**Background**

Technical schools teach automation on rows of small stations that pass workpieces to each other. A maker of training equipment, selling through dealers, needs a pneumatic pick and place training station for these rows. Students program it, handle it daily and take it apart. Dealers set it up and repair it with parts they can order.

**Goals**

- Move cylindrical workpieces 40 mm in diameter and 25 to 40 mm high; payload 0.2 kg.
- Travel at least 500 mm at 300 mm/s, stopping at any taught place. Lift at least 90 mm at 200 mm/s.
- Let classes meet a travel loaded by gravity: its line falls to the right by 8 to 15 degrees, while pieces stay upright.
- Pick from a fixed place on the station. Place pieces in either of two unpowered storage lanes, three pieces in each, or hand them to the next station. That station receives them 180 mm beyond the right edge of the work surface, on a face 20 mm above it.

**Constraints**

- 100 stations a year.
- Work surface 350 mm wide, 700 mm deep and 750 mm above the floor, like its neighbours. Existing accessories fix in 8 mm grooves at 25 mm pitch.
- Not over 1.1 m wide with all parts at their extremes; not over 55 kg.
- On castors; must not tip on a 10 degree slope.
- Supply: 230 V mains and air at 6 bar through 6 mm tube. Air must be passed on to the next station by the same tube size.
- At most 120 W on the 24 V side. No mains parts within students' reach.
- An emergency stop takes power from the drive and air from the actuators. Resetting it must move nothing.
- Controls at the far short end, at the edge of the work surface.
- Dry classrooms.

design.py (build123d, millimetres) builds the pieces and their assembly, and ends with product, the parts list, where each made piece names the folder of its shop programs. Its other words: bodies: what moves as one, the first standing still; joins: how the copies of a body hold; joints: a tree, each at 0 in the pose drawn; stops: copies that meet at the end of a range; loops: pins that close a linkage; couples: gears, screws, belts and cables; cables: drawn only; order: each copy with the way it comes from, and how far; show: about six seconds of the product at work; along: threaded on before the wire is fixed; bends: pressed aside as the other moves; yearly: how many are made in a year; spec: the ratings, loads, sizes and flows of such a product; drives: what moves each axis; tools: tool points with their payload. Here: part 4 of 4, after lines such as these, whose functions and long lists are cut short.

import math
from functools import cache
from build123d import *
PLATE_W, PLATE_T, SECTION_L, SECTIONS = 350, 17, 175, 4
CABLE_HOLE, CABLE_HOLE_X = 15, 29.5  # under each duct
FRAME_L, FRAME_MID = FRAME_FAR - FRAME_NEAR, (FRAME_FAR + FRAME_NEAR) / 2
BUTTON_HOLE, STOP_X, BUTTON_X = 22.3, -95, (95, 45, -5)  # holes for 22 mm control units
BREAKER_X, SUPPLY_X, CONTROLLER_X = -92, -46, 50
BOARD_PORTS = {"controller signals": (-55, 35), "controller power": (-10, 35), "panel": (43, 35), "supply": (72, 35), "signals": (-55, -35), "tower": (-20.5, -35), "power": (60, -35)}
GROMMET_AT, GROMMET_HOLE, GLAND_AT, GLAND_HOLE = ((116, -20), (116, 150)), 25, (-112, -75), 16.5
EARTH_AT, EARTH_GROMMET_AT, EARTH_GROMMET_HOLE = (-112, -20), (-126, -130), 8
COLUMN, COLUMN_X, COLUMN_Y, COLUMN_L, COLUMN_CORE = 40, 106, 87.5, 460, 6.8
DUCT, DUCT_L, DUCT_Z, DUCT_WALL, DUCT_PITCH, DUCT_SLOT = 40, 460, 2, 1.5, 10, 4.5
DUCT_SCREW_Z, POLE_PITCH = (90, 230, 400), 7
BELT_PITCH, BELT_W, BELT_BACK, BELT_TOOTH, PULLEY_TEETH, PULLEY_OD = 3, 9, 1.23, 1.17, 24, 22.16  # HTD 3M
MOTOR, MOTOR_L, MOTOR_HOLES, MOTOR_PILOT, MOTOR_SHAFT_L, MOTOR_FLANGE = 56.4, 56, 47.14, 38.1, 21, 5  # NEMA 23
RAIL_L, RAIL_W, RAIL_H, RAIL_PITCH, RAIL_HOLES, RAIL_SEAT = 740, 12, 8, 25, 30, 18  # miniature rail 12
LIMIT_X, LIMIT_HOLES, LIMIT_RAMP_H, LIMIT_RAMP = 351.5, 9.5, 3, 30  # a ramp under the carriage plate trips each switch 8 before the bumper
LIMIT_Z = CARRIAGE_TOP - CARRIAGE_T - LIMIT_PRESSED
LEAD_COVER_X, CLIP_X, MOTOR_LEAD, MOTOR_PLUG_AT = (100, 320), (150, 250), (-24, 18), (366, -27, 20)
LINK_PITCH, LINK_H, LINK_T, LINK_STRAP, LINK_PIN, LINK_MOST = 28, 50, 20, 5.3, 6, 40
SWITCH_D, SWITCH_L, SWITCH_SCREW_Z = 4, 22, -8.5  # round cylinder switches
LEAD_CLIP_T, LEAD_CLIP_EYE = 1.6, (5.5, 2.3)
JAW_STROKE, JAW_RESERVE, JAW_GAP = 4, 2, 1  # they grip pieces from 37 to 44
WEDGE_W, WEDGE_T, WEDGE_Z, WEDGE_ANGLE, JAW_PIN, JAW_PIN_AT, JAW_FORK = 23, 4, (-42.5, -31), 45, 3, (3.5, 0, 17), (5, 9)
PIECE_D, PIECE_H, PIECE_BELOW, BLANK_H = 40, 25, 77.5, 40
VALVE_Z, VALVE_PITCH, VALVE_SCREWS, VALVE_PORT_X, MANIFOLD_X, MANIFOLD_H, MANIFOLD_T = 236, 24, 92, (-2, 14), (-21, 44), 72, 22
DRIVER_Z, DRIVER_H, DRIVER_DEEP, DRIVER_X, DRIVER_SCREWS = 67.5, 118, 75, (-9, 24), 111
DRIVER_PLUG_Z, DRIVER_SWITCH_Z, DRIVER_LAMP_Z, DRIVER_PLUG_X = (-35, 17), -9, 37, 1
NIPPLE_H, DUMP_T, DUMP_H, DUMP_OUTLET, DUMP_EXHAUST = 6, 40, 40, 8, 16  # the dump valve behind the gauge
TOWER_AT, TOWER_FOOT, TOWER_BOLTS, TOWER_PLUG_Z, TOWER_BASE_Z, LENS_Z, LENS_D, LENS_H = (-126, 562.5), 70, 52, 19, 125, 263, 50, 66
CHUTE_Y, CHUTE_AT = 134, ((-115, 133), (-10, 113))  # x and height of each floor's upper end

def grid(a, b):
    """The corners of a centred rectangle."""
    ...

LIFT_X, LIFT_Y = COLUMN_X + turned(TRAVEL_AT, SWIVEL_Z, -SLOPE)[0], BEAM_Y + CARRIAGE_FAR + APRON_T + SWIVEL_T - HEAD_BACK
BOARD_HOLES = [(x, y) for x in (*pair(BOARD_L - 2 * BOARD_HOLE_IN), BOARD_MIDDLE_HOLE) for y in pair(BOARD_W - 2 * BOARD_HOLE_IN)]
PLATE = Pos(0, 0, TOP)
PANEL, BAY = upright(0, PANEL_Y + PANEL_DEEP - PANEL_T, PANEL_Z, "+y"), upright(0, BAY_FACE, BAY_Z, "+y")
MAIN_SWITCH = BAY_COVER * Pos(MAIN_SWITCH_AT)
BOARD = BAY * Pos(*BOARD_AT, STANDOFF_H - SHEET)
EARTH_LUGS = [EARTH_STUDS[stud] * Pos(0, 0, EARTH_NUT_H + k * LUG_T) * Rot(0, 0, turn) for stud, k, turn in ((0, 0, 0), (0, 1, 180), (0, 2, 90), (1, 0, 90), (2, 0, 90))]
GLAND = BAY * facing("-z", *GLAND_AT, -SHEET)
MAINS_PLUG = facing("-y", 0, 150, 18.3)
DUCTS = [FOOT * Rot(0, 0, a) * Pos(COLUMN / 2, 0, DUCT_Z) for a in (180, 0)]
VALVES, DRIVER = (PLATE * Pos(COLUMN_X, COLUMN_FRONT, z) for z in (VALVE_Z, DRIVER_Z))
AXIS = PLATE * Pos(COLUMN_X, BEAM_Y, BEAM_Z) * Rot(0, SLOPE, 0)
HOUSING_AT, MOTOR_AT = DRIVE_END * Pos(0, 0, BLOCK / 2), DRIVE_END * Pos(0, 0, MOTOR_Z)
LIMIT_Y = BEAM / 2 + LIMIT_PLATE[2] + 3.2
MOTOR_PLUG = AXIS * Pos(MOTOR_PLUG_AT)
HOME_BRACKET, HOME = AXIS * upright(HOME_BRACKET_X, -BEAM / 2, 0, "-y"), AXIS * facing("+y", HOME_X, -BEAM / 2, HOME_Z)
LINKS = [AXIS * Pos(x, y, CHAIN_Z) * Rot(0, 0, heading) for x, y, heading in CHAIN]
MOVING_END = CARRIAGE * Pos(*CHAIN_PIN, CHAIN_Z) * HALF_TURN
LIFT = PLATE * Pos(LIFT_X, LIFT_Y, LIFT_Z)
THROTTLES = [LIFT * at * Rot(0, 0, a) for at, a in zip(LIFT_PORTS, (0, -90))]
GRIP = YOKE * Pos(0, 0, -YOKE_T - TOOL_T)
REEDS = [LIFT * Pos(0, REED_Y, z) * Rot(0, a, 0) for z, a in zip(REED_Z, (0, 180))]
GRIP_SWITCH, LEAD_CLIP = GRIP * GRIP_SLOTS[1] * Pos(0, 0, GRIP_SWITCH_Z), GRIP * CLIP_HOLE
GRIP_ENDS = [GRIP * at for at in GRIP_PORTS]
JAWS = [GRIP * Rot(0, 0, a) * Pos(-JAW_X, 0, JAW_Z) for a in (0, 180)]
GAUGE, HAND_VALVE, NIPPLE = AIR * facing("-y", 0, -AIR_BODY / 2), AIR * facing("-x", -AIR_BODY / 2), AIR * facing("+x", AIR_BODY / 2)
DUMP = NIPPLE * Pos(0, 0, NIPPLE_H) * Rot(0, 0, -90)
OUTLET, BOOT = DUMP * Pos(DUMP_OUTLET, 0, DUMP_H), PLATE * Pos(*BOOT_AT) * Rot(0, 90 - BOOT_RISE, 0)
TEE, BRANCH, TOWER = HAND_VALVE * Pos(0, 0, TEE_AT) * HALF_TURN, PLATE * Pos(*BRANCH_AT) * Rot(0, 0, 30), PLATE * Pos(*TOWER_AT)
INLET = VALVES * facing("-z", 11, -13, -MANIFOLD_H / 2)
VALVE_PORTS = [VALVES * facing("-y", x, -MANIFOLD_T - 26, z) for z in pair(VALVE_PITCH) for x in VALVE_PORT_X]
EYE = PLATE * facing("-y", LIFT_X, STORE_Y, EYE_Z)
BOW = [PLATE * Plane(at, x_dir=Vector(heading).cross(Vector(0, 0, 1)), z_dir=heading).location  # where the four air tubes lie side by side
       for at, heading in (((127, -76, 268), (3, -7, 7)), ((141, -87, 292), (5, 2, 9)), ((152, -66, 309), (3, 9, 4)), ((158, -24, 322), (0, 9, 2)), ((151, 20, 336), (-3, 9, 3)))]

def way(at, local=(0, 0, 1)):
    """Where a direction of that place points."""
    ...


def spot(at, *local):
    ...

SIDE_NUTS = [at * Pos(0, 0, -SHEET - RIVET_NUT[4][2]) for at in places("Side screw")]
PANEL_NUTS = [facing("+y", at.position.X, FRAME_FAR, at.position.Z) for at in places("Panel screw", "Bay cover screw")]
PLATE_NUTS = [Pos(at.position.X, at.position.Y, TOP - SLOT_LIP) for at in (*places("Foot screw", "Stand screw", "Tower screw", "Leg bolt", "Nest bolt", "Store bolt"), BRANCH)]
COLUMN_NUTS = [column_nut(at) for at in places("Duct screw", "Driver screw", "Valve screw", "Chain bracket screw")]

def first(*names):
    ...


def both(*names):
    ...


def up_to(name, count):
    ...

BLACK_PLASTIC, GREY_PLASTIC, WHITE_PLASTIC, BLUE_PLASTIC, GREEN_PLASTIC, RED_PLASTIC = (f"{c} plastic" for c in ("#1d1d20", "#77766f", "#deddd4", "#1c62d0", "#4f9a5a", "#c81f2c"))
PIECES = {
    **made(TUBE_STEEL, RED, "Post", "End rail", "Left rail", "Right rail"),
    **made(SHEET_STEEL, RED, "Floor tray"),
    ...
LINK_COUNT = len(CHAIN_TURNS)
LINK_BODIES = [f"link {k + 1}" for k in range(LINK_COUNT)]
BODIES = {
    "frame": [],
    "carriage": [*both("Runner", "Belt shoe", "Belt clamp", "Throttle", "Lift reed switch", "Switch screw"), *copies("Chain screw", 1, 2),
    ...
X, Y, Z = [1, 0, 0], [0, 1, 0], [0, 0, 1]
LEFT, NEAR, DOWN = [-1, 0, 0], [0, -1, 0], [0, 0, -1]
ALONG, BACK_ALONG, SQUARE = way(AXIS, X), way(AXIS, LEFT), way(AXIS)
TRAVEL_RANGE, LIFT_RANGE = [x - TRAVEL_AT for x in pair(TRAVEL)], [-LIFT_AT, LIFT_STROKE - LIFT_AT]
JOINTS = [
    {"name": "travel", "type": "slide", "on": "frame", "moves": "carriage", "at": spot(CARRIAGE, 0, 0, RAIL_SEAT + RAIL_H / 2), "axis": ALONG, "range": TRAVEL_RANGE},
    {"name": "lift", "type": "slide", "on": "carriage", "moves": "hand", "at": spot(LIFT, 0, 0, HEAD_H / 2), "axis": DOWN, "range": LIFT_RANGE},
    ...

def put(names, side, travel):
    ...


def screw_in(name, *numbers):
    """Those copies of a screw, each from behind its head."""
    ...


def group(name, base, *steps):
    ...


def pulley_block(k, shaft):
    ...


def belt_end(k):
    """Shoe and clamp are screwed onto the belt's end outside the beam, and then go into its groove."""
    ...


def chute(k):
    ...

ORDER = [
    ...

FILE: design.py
    put(up_to("Plate nut", len(PLATE_NUTS)), X, PLATE_W), put(both("Cable bush"), Z, 30),
    put(["Regulator stand-1"], Z, 20), *screw_in("Stand screw"),
    group("air unit", first("Regulator", "Regulator knob", "Bowl", "Filter", "Drain"), put(["Regulator hanger-1"], Z, 80), put(["Regulator collar-1"], Z, 50),
          put(first("Gauge case", "Gauge dial", "Gauge pointer", "Gauge glass"), NEAR, 20), put(first("Hand valve", "Hand valve knob", "Release collar"), LEFT, 20),
          put(["Nipple-1"], X, 20), put(first("Dump valve", "Dump coil", "Dump silencer"), X, 20), put(["Outlet fitting-1"], X, 20)),
    put(["@air unit"], NEAR, 60), put(both("Hanger nut"), DOWN, 40), *screw_in("Hanger screw"),
    *chute(2), *chute(1),
    put(["Nest block-1"], Z, 20), *screw_in("Nest bolt"), put(["Nest plate-1"], Z, 20), *screw_in("Nest screw"),
    group("store", ["Store-1"], put(["Part sensor-1"], NEAR, 50), put(["Part sensor nut-1"], NEAR, 20), put(["Part sensor nut-2"], Y, 33)), put(["@store"], Z, 40), *screw_in("Store bolt"),
    group("column", ["Column-1"], put(["Column foot-1"], DOWN, 20), *screw_in("Column bolt")), put(["@column"], Z, 30), *screw_in("Foot screw"),
    put([*up_to("Column nut", len(COLUMN_NUTS)), *both("Adapter nut")], Z, COLUMN_L + 10), put(["Column cap-1"], Z, 20),
    group("drive end", ["End block-1"], *pulley_block(1, "Drive shaft-1"), put(["Motor housing-1"], SQUARE, 40), *screw_in("Housing screw"), put(["Coupling-1"], SQUARE, 50),
          put(first("Motor flange", "Motor stator", "Motor end", "Motor rotor"), SQUARE, 40), *screw_in("Motor screw"), *screw_in("Coupling screw")),
    group("idler end", ["End block-2"], *pulley_block(2, "Idler shaft-1"), put(["Bearing cap-1"], SQUARE, 20), *screw_in("Bearing cap screw")),
    group("home switch", ["Home bracket-1"], put(["Home sensor-1"], NEAR, 70), put(["Home nut-1"], Y, 70), put(["Home nut-2"], NEAR, 30)),

    group("belt axis", ["Beam-1"], put(["Rail-1"], SQUARE, 20), *screw_in("Rail screw"), put(both("Runner"), ALONG, 480), put(both("Bumper core", "Bumper"), Y, 20), *screw_in("Bumper screw"),
          put(["@drive end"], ALONG, 30), put(["@idler end"], BACK_ALONG, 30), *screw_in("Block screw"), {"put": ["Belt-1"], "in_place": "threaded"},
          put(["Block plug-1"], ALONG, 20), put(["Block plug-2"], BACK_ALONG, 20), put(both("Limit plate"), Y, 20), *screw_in("Limit plate screw"),
          *[put([f"Limit switch-{k}", f"Limit lever-{k}"], Y, 20) for k in (1, 2)], *screw_in("Limit screw"), put(both("Lead cover"), way(AXIS, DOWN), 20),
          put(["@home switch"], NEAR, 70), *screw_in("Home screw"),
          put(["Beam adapter-1"], NEAR, 20), *screw_in("Beam screw")),
    put(["@belt axis"], Y, 60), *screw_in("Adapter bolt"),
    put(["Carriage plate-1"], SQUARE, 30), *screw_in("Runner screw"), *belt_end(1), *belt_end(2), *screw_in("Draw screw"), put(["Draw nut-1"], ALONG, 40),
    put(["Apron-1"], Y, 20), *screw_in("Apron screw"),
    group("lift", first("Lift cylinder", "Lift rods"),
          *[{"put": [name], "path": [[0, 0, z], [0, 20, 0]]} for name, z in zip(both("Lift reed switch"), (40, -40))], *screw_in("Switch screw", 1, 2),
          put(both("Throttle"), Y, 20), put(["Swivel plate-1"], NEAR, 20), *screw_in("Head screw")),
    put(["@lift"], Y, 40), *screw_in("Swivel screw"),
    group("gripper", [*first("Gripper body", "Gripper piston"), *both("Gripper jaw")], put(["Gripper switch-1"], Z, 50), *screw_in("Switch screw", 3), put(["Gripper fitting-1"], LEFT, 20), put(["Gripper fitting-2"], X, 20),
          put(["Tool plate-1"], Z, 20), *screw_in("Gripper screw"), *[step for k in (1, 2) for step in (put([f"Finger-{k}"], DOWN, 20), *screw_in("Finger screw", 2 * k - 1, 2 * k))]),
    put(["@gripper"], Y, 40), *screw_in("Tool plate screw"), put(["Lead clip-1"], Y, 20), *screw_in("Lead clip screw"),
    put(["Duct-1"], LEFT, 20), put(["Duct-2"], X, 20), put(["Terminal strip-1"], LEFT, 50), put(["Terminal strip-2"], X, 50), *screw_in("Duct screw"), put(both("Duct lid"), Z, DUCT_L + 10),
    put([*first("Step driver", "Driver switches", "Driver lamp"), *both("Driver plug")], NEAR, 40), *screw_in("Driver screw"),
    put([*first("Manifold foot", "Manifold"), *up_to("Silencer", 4), *both("Valve", "Solenoid", "Override"), *up_to("Solenoid head", 4), *up_to("Manifold head", 4)], NEAR, 40), *screw_in("Valve screw"),
    put(up_to("Valve fitting", 4), NEAR, 20), put(["Inlet fitting-1"], DOWN, 20),
    put(["Chain bracket-1"], NEAR, 30), *screw_in("Chain bracket screw"),
    put(first("Moving chain end", "Fixed chain end"), SQUARE, 60), *screw_in("Chain screw"), put(both("Chain nut"), way(AXIS, DOWN), 20),
    *[{"put": [name], "in_place": "opened"} for name in up_to("Chain link", LINK_COUNT)],  # each snaps on the pins of the last
    put(both("Cable clip"), NEAR, 20), put(["Motor plug-1"], NEAR, 30), put(["Splice boot-1"], X, 30),
    put(["Tee-1"], NEAR, 30), *[{"put": [name], "in_place": "tied"} for name in up_to("Cable tie", 3)],  # tee and ties hang on the air tubes
    put(["Branch coupling-1"], Z, 20),
    put(first("Tower foot", "Tower pole", "Tower base", "Tower lamps", "Green lens", "Amber lens", "Red lens", "Tower cap"), Z, 20), *screw_in("Tower screw"), put(["Tower plug-1"], X, 20),
    put(["Metal workpiece-1"], Z, 20), put(["Red workpiece-1"], DOWN, 30),
]


def run(body, at, *points):
    return [(body, Vector(spot(at, *point))) for point in points]


def fixed(at, *points):
    return run("frame", at, *points)


def cable(d, finish, *runs):
    stations = [station for part in runs for station in part]
    chords = [b[1] - a[1] for a, b in zip(stations, stations[1:])]
    headings = [(a + b).normalized() for a, b in zip(chords[:1] + chords, chords + chords[-1:])]
    return {"d": d, "finish": finish, "through": [[body, list(point), list(heading)] for (body, point), heading in zip(stations, headings)]}


def lead(count, finish, *runs):
    """A switch's or coil's lead: that many cores side by side, which start on neighbouring poles."""
    middle, side, cores = cable(1.4, finish, *runs), Vector(1, 1, 1), [[] for _ in range(count)]
    radius = middle["d"] / 2 / math.sin(math.pi / count)
    for body, point, heading in middle["through"]:
        side = (side - Vector(heading) * side.dot(Vector(heading))).normalized()
        for k, core in enumerate(cores):
            core.append([body, list(Vector(point) - side.rotate(Axis((0, 0, 0), heading), 360 * k / count) * radius), heading])
    for k, core in enumerate(cores):
        core[0][1][2] += (k - (count - 1) / 2) * POLE_PITCH
    return [{**middle, "through": core} for core in cores]


def through_chain(z):
    """A lane of the energy chain, from the column to the carriage."""
    return [*fixed(LINKS[-1], (12, 0, z)), *[run(body, at, (LINK_PITCH / 2, 0, z))[0] for body, at in zip(LINK_BODIES, LINKS)][::-1], *run("carriage", MOVING_END, (-16, 0, z))]


def from_terminal(duct, pole, lane, z, side):
    """From a pole of a duct's strip, along the duct in a lane (x, y), and out through the slot at that height on the near (-1) or far (+1) side."""
    x, y, flip = *lane, 1 if duct else -1
    start = DUCT_SCREW_Z[0] + 12.5 + POLE_PITCH * pole
    step = math.copysign(8, z - start)
    points = [(14, math.copysign(5, y) * flip, start), (x - 2, y * flip, start + step / 4), (x, y * flip, start + 1.5 * step), (x, y * flip, z - 1.5 * step), (x, 17 * side * flip, z), (x, 22 * side * flip, z)]
    return fixed(DUCTS[duct] * Pos(0, 0, -DUCT_Z), *points)


def board_port(name, dx=0):
    x, y = BOARD_PORTS[name]
    return fixed(BOARD, (x + dx, y, 7), (x + dx, 1.5 * y, 9))


def air_line(k, *ending):
    """From a valve's port, in a bow with the other three, through the chain."""
    dx, dz = grid(4.2, 4.2)[k]
    z = -16 + 5 * k
    rise = ((112, -41, 234), (124, -44, 222), (108, -34, 252), (122, -36, 254))[k]
    return cable(4, BLUE_TUBE, fixed(VALVE_PORTS[k], (0, 0, 3), (0, 0, 22)), fixed(PLATE, rise),
                 *[fixed(at, (dx, dz, 0)) for at in BOW], fixed(LINKS[-1], (41, -27, z - 4), (41, -11, z), (29, -1, z)), through_chain(z), *ending)


def switch_lead(k):
    """From the left strip through the chain, for the gripper's switch or one of the lift's."""
    z = 5 + 4 * k
    way_in = (((41, 37, -26), (38, 13, -1)), ((44, 28, z + 13), (38, 9, z + 4)), ((44, 28, z + 16), (38, 9, z + 4)))[k]
    return from_terminal(0, (10, 2.5, 4.5)[k], (22 + 4 * k, -9), (302, 392, 402)[k], -1) + fixed(LINKS[-1], *way_in, (27, 0, z)) + through_chain(z)


def out_of_bay(k, x=0, y=0):
    """Through one of the two grommets."""
    return fixed(BAY * Pos(GROMMET_AT[k]), (x, y, 10), (x, y, -15))


def harness(k, duct, port, dx):
    """From the board through the grommet, across the trolley and up through the plate to a duct's strip."""
    (x, y), side = grid(6, 6)[k], 3 * (-1) ** k
    return cable(5, BLACK_WIRE, board_port(port, dx), fixed(BAY, (108 - 6 * k, -146 - 5 * k, 34 + 6 * k), (GROMMET_AT[0][0] + x, -70, 34 + y)), out_of_bay(0, x, y),
                 fixed(PLATE, (20 * k - 20, 270, -300), (60 + 55 * duct + 6 * k, 120, -170)),
                 fixed(DUCTS[duct], *[(CABLE_HOLE_X - COLUMN / 2, side, z) for z in (-70, -25, 2, 30)], (21, side, 75), (21, 5 * side / 3, 92), (14, 5 * side / 3, DUCT_SCREW_Z[0] + 10.5)))


BLUE_TUBE, BLACK_WIRE, GREY_WIRE, RED_WIRE, BLUE_WIRE, WHITE_WIRE, BROWN_WIRE, EARTH_WIRE = (f"{c} plastic" for c in ("#1765d8", "#161616", "#8a8a88", "#c23040", "#2450b0", "#e4e4e0", "#5a3a22", "#9db82a"))
PLUG_FACE = DRIVER * Pos(DRIVER_PLUG_X + 2, -DRIVER_DEEP - 15, 0)

# Electrics. Mains, all behind the screwed bay cover: plug, cord and gland -> two-pole breaker -> main switch -> supply. The earth goes to the mounting panel's stud, and from there to the supply, the cover and the frame.
# The supply gives 24 V, 5 A to board J1, and four fuses share it out:
# - control, F2 1 A: controller, buttons, both relay coils and the controller's lamp outputs (0.6 A), so the red lamp burns in a stop;
# - sensors, F3 0.5 A: J3 -> one cable to each strip (0.1 A);
# - drive, F1 2.5 A, behind the contacts of K1 and K2 in series: J3 -> right strip -> step driver (2.8 A a phase, by the blue wires);
# - outputs, F4 0.63 A, behind the same contacts: the controller's other outputs, so the three valves (0.1 A each) and the driver's signals.
# Stop: the button's two break contacts drop K1 and K2. Reset pulls in K1 alone, which moves nothing; Start then pulls in K2. The controller reads the stop button, the rail behind K1 and the rail behind K2:
# it clears its outputs when they fall, refuses to run if a contact has stuck, and gives air and homes the axis only at a further Start.
# Motor: four leads -> motor plug -> brown cable -> driver's lower plug. Driver's step, direction, enable and their returns: red wires <- strips <- board J4 <- controller.
# Valves (lift, grip): the manifold's four-core lead <- right strip. Dump valve: two-core lead in a slot of the plate <- left strip.
# Reed switches (up, down) and the gripper's switch: two- and three-core leads through the chain -> left strip -> controller inputs.
# Home sensor, two limit switches and part sensor: own two- and three-core leads -> strips -> controller inputs. Tower's three lamps: board J5 <- controller outputs.
# The stepper has no brake and no encoder: its holding current keeps the slope, and the home sensor gives zero. Without current only its detent and the wipers resist the slope's 3.4 N, and the carriage may creep to its bumper.
# Air, 6 bar: tee -> hand valve -> filter regulator -> dump valve -> manifold; two 4 mm tubes each to the lift and the gripper.
# The tee's branch runs in a slot of the plate to the next station's socket, which so keeps its air in a stop.
# In a stop or without mains the dump valve shuts the supply and vents both cylinders: the gripper's spring holds the piece, and the lift stays or sinks under its own 4 N.
# The gripper's valve feeds the closing side at rest. When air returns, the dump valve fills the cylinders slowly.
# The lift's throttles and the gripper's orifices have no bypass, so they also brake the first stroke of a vented cylinder.
# A sheathed cable is drawn to one pole of its strip or plug, where its cores fan out
# The gripper's tubes and lead hang in a loop behind the lift, which gives the stroke its slack. Tubes and leads are tied to both chain ends; those ties are left out
CABLES = [
    cable(6, BLUE_TUBE, fixed(OUTLET, (0, 0, 3), (0, 0, 19)), fixed(PLATE, (-2, 50, 108), (28, 32, 105), (58, 14, 107), (82, 17, 124), (102, 36, 149)), fixed(INLET, (0, 0, 24), (0, 0, 3))),
    cable(6, BLUE_TUBE, fixed(HAND_VALVE, (0, 0, 40), (0, 0, 52)), fixed(TEE, (0, 0, -20), (0, 0, -12))),
    cable(6, BLUE_TUBE, fixed(TEE, (8, 0, -7), (27, 0, -7)), fixed(PLATE, (-200, 44, 60), (-206, 30, 32), (-205, 18, 10), (-193, 13, -2), (-168, 12.5, -4), (-56, 12.5, -4), (56, 12.5, -4), (165, 12.5, -4), (184, 12.5, -4), (206, 24, 0), (211, 46, 6), (196, 72, 11)), fixed(BRANCH, (0, -30, 11), (0, -8, 11))),
    air_line(0, run("carriage", LIFT, (-46, -62, 80), (-44, -28, 77), (-39, 15, 77), (-27, 54, 71), (-22, 66, 55), (-32, 44, 41), (-43, 8, 22), (-53, 0, -22)), run("hand", GRIP_ENDS[0], (14, 0, 34), (1, 0, 23), (0, 0, 3))),
    air_line(1, run("carriage", LIFT, (-25, -68, 81), (25, -58, 73), (46, -24, 65), (48, 25, 63), (48, 62, 48), (50, 60, 18), (54, 24, 2), (57, 2, -26)), run("hand", GRIP_ENDS[1], (14, 0, 34), (1, 0, 23), (0, 0, 3))),
    air_line(2, run("carriage", LIFT, (-42, -60, 91), (-36, -15, 90), (-26, 20, 84), (-4, 26, 68)), run("carriage", THROTTLES[0], (23, 0, 10), (8, 0, 10))),
    air_line(3, run("carriage", LIFT, (-44, -60, 99), (-46, -22, 124), (-46, 12, 162)), run("carriage", THROTTLES[1], (28, 0, 10), (8, 0, 10))),
    *lead(3, GREY_WIRE, switch_lead(0), run("carriage", LIFT, (-20, -66, 98), (30, -50, 87), (38, -16, 74), (38, 28, 69), (38, 66, 56), (32, 72, 24), (16, 40, 6)),
          run("hand", LEAD_CLIP, *[(x, *LEAD_CLIP_EYE) for x in (14, 3, -5)]), run("hand", GRIP_SWITCH, (0, 3, 16), (0, 0, SWITCH_L / 2 - 1))),
    *lead(2, WHITE_WIRE, switch_lead(1), run("carriage", LIFT, (-38, -58, 106), (-31, -10, 104), (-22, 17, 99), (-3, 20, 92)), run("carriage", REEDS[0], (0, 0, 27), (0, 0, SWITCH_L / 2 - 1))),
    *lead(2, RED_WIRE, switch_lead(2), run("carriage", LIFT, (-40, -58, 111), (-35, -10, 111), (-23, 17, 110), (-3, 20, 116)), run("carriage", REEDS[1], (0, 0, 25), (0, 0, SWITCH_L / 2 - 1))),
    *lead(2, BLACK_WIRE, from_terminal(0, 5.5, (21, 9), 12, 1), fixed(PLATE, (56, 113, 4), (35, 112.5, -4), (-35, 112.5, -4), (-60, 112, 6), (-63, 106, 35)), fixed(DUMP, (56, -48, DUMP_H / 2), (56, -34, DUMP_H / 2))),
    cable(1.8, RED_WIRE, from_terminal(0, 0, (22, -9), 52, -1), fixed(PLATE, (80, 42, 40), (86, -3, 38), (95, -32, 46), (112, -41, 51), (125, -41, 63), (121, -36, 76)), fixed(PLUG_FACE, (0, -5, DRIVER_PLUG_Z[1] - 7.6), (0, 3, DRIVER_PLUG_Z[1] - 7.6))),
    cable(1.8, RED_WIRE, fixed(PLUG_FACE, (0, 3, DRIVER_PLUG_Z[1] + 7.6), (2, -7, DRIVER_PLUG_Z[1] + 8), (12, -17, DRIVER_PLUG_Z[1] + 5), (17, -18, DRIVER_PLUG_Z[1] - 3), (3, -8, DRIVER_PLUG_Z[1] - 2.5), (0, 3, DRIVER_PLUG_Z[1] - 2.5))),
    *[cable(1.5, RED_WIRE, from_terminal(1, pole, (20 + 2 * k, -11), 82, -1), fixed(PLATE, (141 + k, 30, 84), (135, -12, 78 + 4 * k)), fixed(PLUG_FACE, (14, -7, z), (2, -5, z), (0, 3, z)))
      for k, (pole, dz) in enumerate(((0, -12.7), (1, -2.5), (2, 2.5), (6, 12.7))) for z in [DRIVER_PLUG_Z[1] + dz]],
    cable(2, BLUE_WIRE, from_terminal(1, 3, (31, -4), 52, -1), fixed(PLATE, (160, 4, 53), (165, -37, 58), (150, -55, 53), (125, -47, 38)), fixed(PLUG_FACE, (0, -6, DRIVER_PLUG_Z[0] - 7.6), (0, 3, DRIVER_PLUG_Z[0] - 7.6))),
    cable(2, BLUE_WIRE, from_terminal(1, 4, (27, -3), 42, -1), fixed(PLATE, (166, 10, 30), (164, -32, 14), (137, -44, 17)), fixed(PLUG_FACE, (0, -6, DRIVER_PLUG_Z[0] - 12.7), (0, 3, DRIVER_PLUG_Z[0] - 12.7))),
    cable(4, BROWN_WIRE, fixed(PLUG_FACE, (0, 3, DRIVER_PLUG_Z[0] + 5), (4, -10, DRIVER_PLUG_Z[0] + 5)), fixed(PLATE, (135, -26, 44), (145, 15, 56), (146, 62, 62), (146, 73, 63), (157, 87, 84), (159, 88, 105), (159, 88, 275), (154, 89, 297), (153, 93, 307), (154, 101, 312), (158, 109, 312), (166, 114, 312)),
          fixed(AXIS, (72, -24, 17), *[(x, *MOTOR_LEAD) for x in (110, *CLIP_X, 290, 325)]), fixed(MOTOR_PLUG, (-18, 0, 0), (-9, 0, 0))),
    *[cable(1.6, finish, fixed(MOTOR_PLUG, (9, -k, 0)), fixed(AXIS, (383 + k, -38 - k, 36 - 2 * k), (398 + 4 * k, -47 - k, 80 - 3 * k)), fixed(MOTOR_AT, (6 + 2.5 * k, -42, MOTOR_L - 13), (6 + 2.5 * k, -30, MOTOR_L - 9)))
      for k, finish in enumerate((RED_WIRE, "#d8c020 plastic", GREEN_PLASTIC, BLUE_WIRE))],
    cable(3, WHITE_WIRE, from_terminal(1, 11, (31, -4), 452, -1), fixed(PLATE, (163, 52, 455), (174, 43, 463)), fixed(BOOT, (-2, 0, -5), (-1.5, 0, 3), (-1.5, 0, 30))),
    cable(3, WHITE_WIRE, fixed(BOOT, (1.5, 0, 30), (1.5, 0, 3)), fixed(PLATE, (185, 38, 460), (193, 36, 453), (207, 34, 443), (217, 30, 427), (221, 30, 406), (206, 36, 394), (172, 48, 392), (154, 57, 392)),
          fixed(DUCTS[1] * Pos(0, 0, -DUCT_Z), (26, -22, 392), (26, -16, 392), (27, 0, 380), (23, 2, 355), (22, 2, 320), (23, 6, 307), (27, 14, 302), (31, 20, 302), (40, 24, 303)), fixed(AXIS, (75, -30, 10), (128, -35, 12), (168, -48, -10), (215, -48, -38)), fixed(HOME, (0, -6, -29), (0, 0, -15))),
    *[cable(1.5, BLACK_WIRE, from_terminal(k, 7 + (y > 0), (31.5 + y, 4), z, 1),
            fixed(AXIS, (s * 60, y - 14, -29), (s * 76, y, -22), *[(s * x, y, -1 - RAIL_SEAT) for x in (90, *LEAD_COVER_X, LIMIT_X + 11 * y - 14)],
                  *[(s * (LIMIT_X + 11 * y + dx), *yz) for dx, yz in ((-5, (7, -21)), (0, (19, -21)), (0, (22, -12)))], (s * (LIMIT_X + 8 * y), LIMIT_Y, LIMIT_Z - 8.5)))
      for k, s, z in ((0, -1, 282), (1, 1, 262)) for y in (-1, 1)],
    cable(4, GREY_WIRE, from_terminal(1, 10, (30, -9), 222, -1), fixed(VALVES, (56, -12, -10), (53, -15, 0), (MANIFOLD_X[1] - 1, -14, 4))),
    cable(3, BLACK_WIRE, from_terminal(1, 5, (21, 9), 12, 1), fixed(PLATE, (142, 150, 5), (160, 200, 4), (176, 245, 12), (166, 282, 48), (125, 303, 71)), fixed(EYE, (0, 5, -52), (0, 0, -33))),
    harness(0, 1, "power", -5), harness(1, 1, "signals", -10), harness(2, 0, "signals", 10), harness(3, 0, "power", 10),
    cable(4, BLACK_WIRE, board_port("tower"), fixed(BAY, (70, -167, 22), (128, -140, 24), (133, -40, 56), (133, 100, 22), (120, 142, 26)), out_of_bay(1), fixed(BAY, (122, 185, -30), (128, 215, 60)),
          fixed(PLATE, (-126, 680, -75), (-122, 704, -32), (-118, 704, -4), (-108, 691, 8), (-70, 610, 6)), fixed(TOWER, (52, 6, 15), (33, 0, TOWER_PLUG_Z))),
    cable(7, BLACK_WIRE, fixed(MAINS_PLUG, (0, 0, 56), (0, 0, 90)), fixed(Pos(), (0, -15, 16), (10, -46, 54), (25, -22, 89), (45, 50, 92), (80, 250, 98), (112, 385, 220)), fixed(GLAND, (0, -6, 55), (0, 0, 25), (0, 0, -12)),
          fixed(BAY, (-110, -52, 32), (-98, -5, 32), (BREAKER_X, 30, 30))),
    cable(6, BLACK_WIRE, fixed(BAY, (BREAKER_X, 110, 30), (BREAKER_X, 134, 28), (-104, 160, 24), (-124, 152, 42)), fixed(MAIN_SWITCH, (-12, 0, -52), (-12, 0, -28))),
    cable(6, BLACK_WIRE, fixed(MAIN_SWITCH, (12, 0, -28), (12, 0, -50)), fixed(BAY, (-86, 150, 46), (-62, 164, 50), (SUPPLY_X - 2, 150, 67), (SUPPLY_X, 129, 70))),
    cable(2.5, EARTH_WIRE, fixed(BAY, (BREAKER_X + 5, 30, 27), (BREAKER_X + 9, 14, 24), (-73, -4, 20), (-72, -17, 10)), fixed(EARTH_LUGS[0], (26, 0, 1.65), (10, 0, 1.65))),
    cable(2.5, EARTH_WIRE, fixed(EARTH_LUGS[2], (10, 0, 1.65), (24, 0, 1.65)), fixed(BAY, (-100, 16, 9), (-82, 10, 12), (-66, 0, 35), (SUPPLY_X - 20, -2, 62), (SUPPLY_X - 18, 11, 70))),
    cable(2.5, EARTH_WIRE, fixed(EARTH_LUGS[1], (10, 0, 1.65), (18, 1, 1.65)), fixed(BAY, (-135, -40, 10), (-133, -100, 18)), fixed(BAY * Pos(EARTH_GROMMET_AT), (0, 0, 8), (0, 0, -14)),
          fixed(EARTH_LUGS[3], (22, -6, 150), (52, -4, 40), (34, 0, 6), (10, 0, 1.65))),
    cable(2.5, EARTH_WIRE, fixed(EARTH_LUGS[1], (10, 0, 1.65), (18, -1, 2)), fixed(BAY, (-134, -24, 26), (-128, -100, 44), (-118, -140, 75), (-112, -90, 106)), fixed(EARTH_LUGS[4], (26, 0, 1.65), (10, 0, 1.65))),
    *[cable(2.5, finish, fixed(BAY, (SUPPLY_X + x, 11, 70), (SUPPLY_X + x + 8, -8 + x, 68), (30, -14 + x, 62), (82 + x, -22, 42)), board_port("supply", -x)[::-1]) for x, finish in ((-2.5, RED_WIRE), (2.5, BLUE_WIRE))],
    *[cable(6, GREY_WIRE, board_port(port), fixed(BAY, (x - 18, -12, 20), (x, 8, 24), (x, 21, 24))) for port, x in (("controller signals", 0), ("controller power", 32))],
    *[cable(3.5, GREY_WIRE, board_port("panel", 8 * k - 12), fixed(BAY, (112 + 4 * k, -2, 26 + 5 * k), (122 + 4 * k, 70, 40 + 5 * k), (120 + dx, 138 + dy, 34)), out_of_bay(1, dx, dy),
            fixed(BAY, (106 + dx, 185 + dy, -32), (96 + dx, 212 + dy, 30), ((96 + x) / 2, 212 + 4 * k, 140)), fixed(PANEL, (x, -36, -40), (x, -18, -36)))
      for k, (x, (dx, dy)) in enumerate(zip((STOP_X, *BUTTON_X[::-1]), grid(7, 7)))],
]

product = {
    "name": "Pick and place training station",
    "yearly": 100,
    "pieces": PIECES,
    "bodies": BODIES,
    "joins": [
        *[[f"Post-{k}", other, "weld"] for k in (1, 2, 3, 4) for other in ("Floor tray-1", f"End rail-{2 - k % 2}", "Left rail-1" if k < 3 else "Right rail-1")],
        *[[f"{name}-{k + 1}", f"Post-{1 + 2 * (at.position.X > 0) + (at.position.Y > FRAME_MID)}", "stake"]
          for name, seats in (("Side rivet nut", SIDE_NUTS), ("Panel rivet nut", PANEL_NUTS)) for k, at in enumerate(seats)],
        *[[name, "Hat rail-1", "clamp"] for name in first("Breaker", "Power supply", "Controller")],
        *[[name, "Mounting panel-1", "press"] for name in up_to("Standoff", len(BOARD_HOLES))],
        ["Column cap-1", "Column-1", "press"], *[[name, "Column section-1", "press"] for name in both("Cable bush")],
        *[[name, "Beam-1", "glue"] for name in both("Lead cover", "Cable clip")],
        *[[f"{name}-{k}", f"{on}-{k}", join] for name, on, join in (("Chute liner", "Chute floor", "glue"), ("Block plug", "End block", "press"), ("Upper outer ring", "End block", "press")) for k in (1, 2)],
        *[[f"{size} inner ring-{k}", shaft, "press"] for size in ("Upper", "Lower") for k, shaft in ((1, "Drive shaft-1"), (2, "Idler shaft-1"))],
        *[[name, "Lift cylinder-1", "clamp"] for name in both("Lift reed switch")], ["Gripper switch-1", "Gripper body-1", "clamp"],
        ["Metal workpiece-1", "Store-1", "rests"],
    ],
    "joints": JOINTS,
    "stops": [
        *[{"joint": "travel", "at": at, "between": ["Apron-1", name]} for at, name in zip(TRAVEL_RANGE, both("Bumper"))],
        *[{"joint": "lift", "at": at, "between": ["Lift rods-1", "Lift cylinder-1"]} for at in LIFT_RANGE],
        {"joint": "grip", "at": 0, "between": ["Finger-1", "Red workpiece-1"]}, {"joint": "grip", "at": JAW_STROKE, "between": ["Gripper piston-1", "Gripper body-1"]},
    ],
    "loops": [
        *[{"between": ["gripper piston", body], "type": "slot", "at": spot(at, *JAW_PIN_AT), "axis": NEAR, "along": way(at * Rot(0, WEDGE_ANGLE, 0), LEFT)}  # the wedge inside the bought gripper
          for body, at in zip(("left jaw", "right jaw"), JAWS)],
        {"between": [LINK_BODIES[-1], "frame"], "at": spot(LINKS[-1]), "axis": SQUARE},
    ],
    "couples": [
        {"follows": "motor", "drive": "travel", "ratio": -360 / (PULLEY_TEETH * BELT_PITCH), "between": ["Pulley-1", "Belt clamp-2"], "belt": "Belt-1"},  # the motor drives the travel, not the reverse
        {"follows": "idler", "drive": "motor", "between": ["Pulley-2", "Pulley-1"], "belt": "Belt-1"},
    ],
    "bends": [[name, "Carriage plate-1"] for name in both("Limit lever")],
    "drives": [
        {"joint": "travel", "by": ["Motor stator-1", "Motor rotor-1"], "rated": 60, "peak": 95, "speed": 300},  # 0.75 N m running and 1.2 holding, on 72 mm a turn
        {"joint": "lift", "by": ["Lift cylinder-1", "Lift rods-1"], "rated": 90, "peak": 120, "speed": 200},  # bore 16 at 6 bar
        {"joint": "grip", "by": ["Gripper body-1", "Gripper piston-1"], "rated": 80, "peak": 90, "speed": 40},  # bore 16 closing at 6 bar, shared by both jaws
    ],
    "tools": [{"on": "Gripper body-1", "at": spot(GRIP, 0, 0, -PIECE_BELOW - PIECE_H / 2), "payload_kg": 0.2}],
    "cables": CABLES,
    "order": ORDER,
    "show": [
        {"move": {"lift": LIFT_RANGE[1]}, "seconds": 0.8},
        {"move": {"grip": JAW_STROKE}, "seconds": 0.4},
        {"move": {"grip": 0}, "seconds": 0.4},
        {"move": {"lift": LIFT_RANGE[0]}, "seconds": 0.9},
        {"move": {"travel": (CHUTE_AT[0][0] - LIFT_X) / ALONG[0]}, "seconds": 1.5},
        {"move": {"lift": LIFT_RANGE[1]}, "seconds": 0.9},
        {"move": {"grip": JAW_STROKE}, "seconds": 0.4},
        {"light": True, "seconds": 0.6},
    ],
    "spec": {"grams": 45000, "volts": 230, "watts": 120,
             "flows": [{"of": "air", "bar": 6, "in": spot(HAND_VALVE, 0, 0, 45), "out": spot(OUTLET, 0, 0, 13), "bore": 4}]},  # through the air unit and its dump valve
}
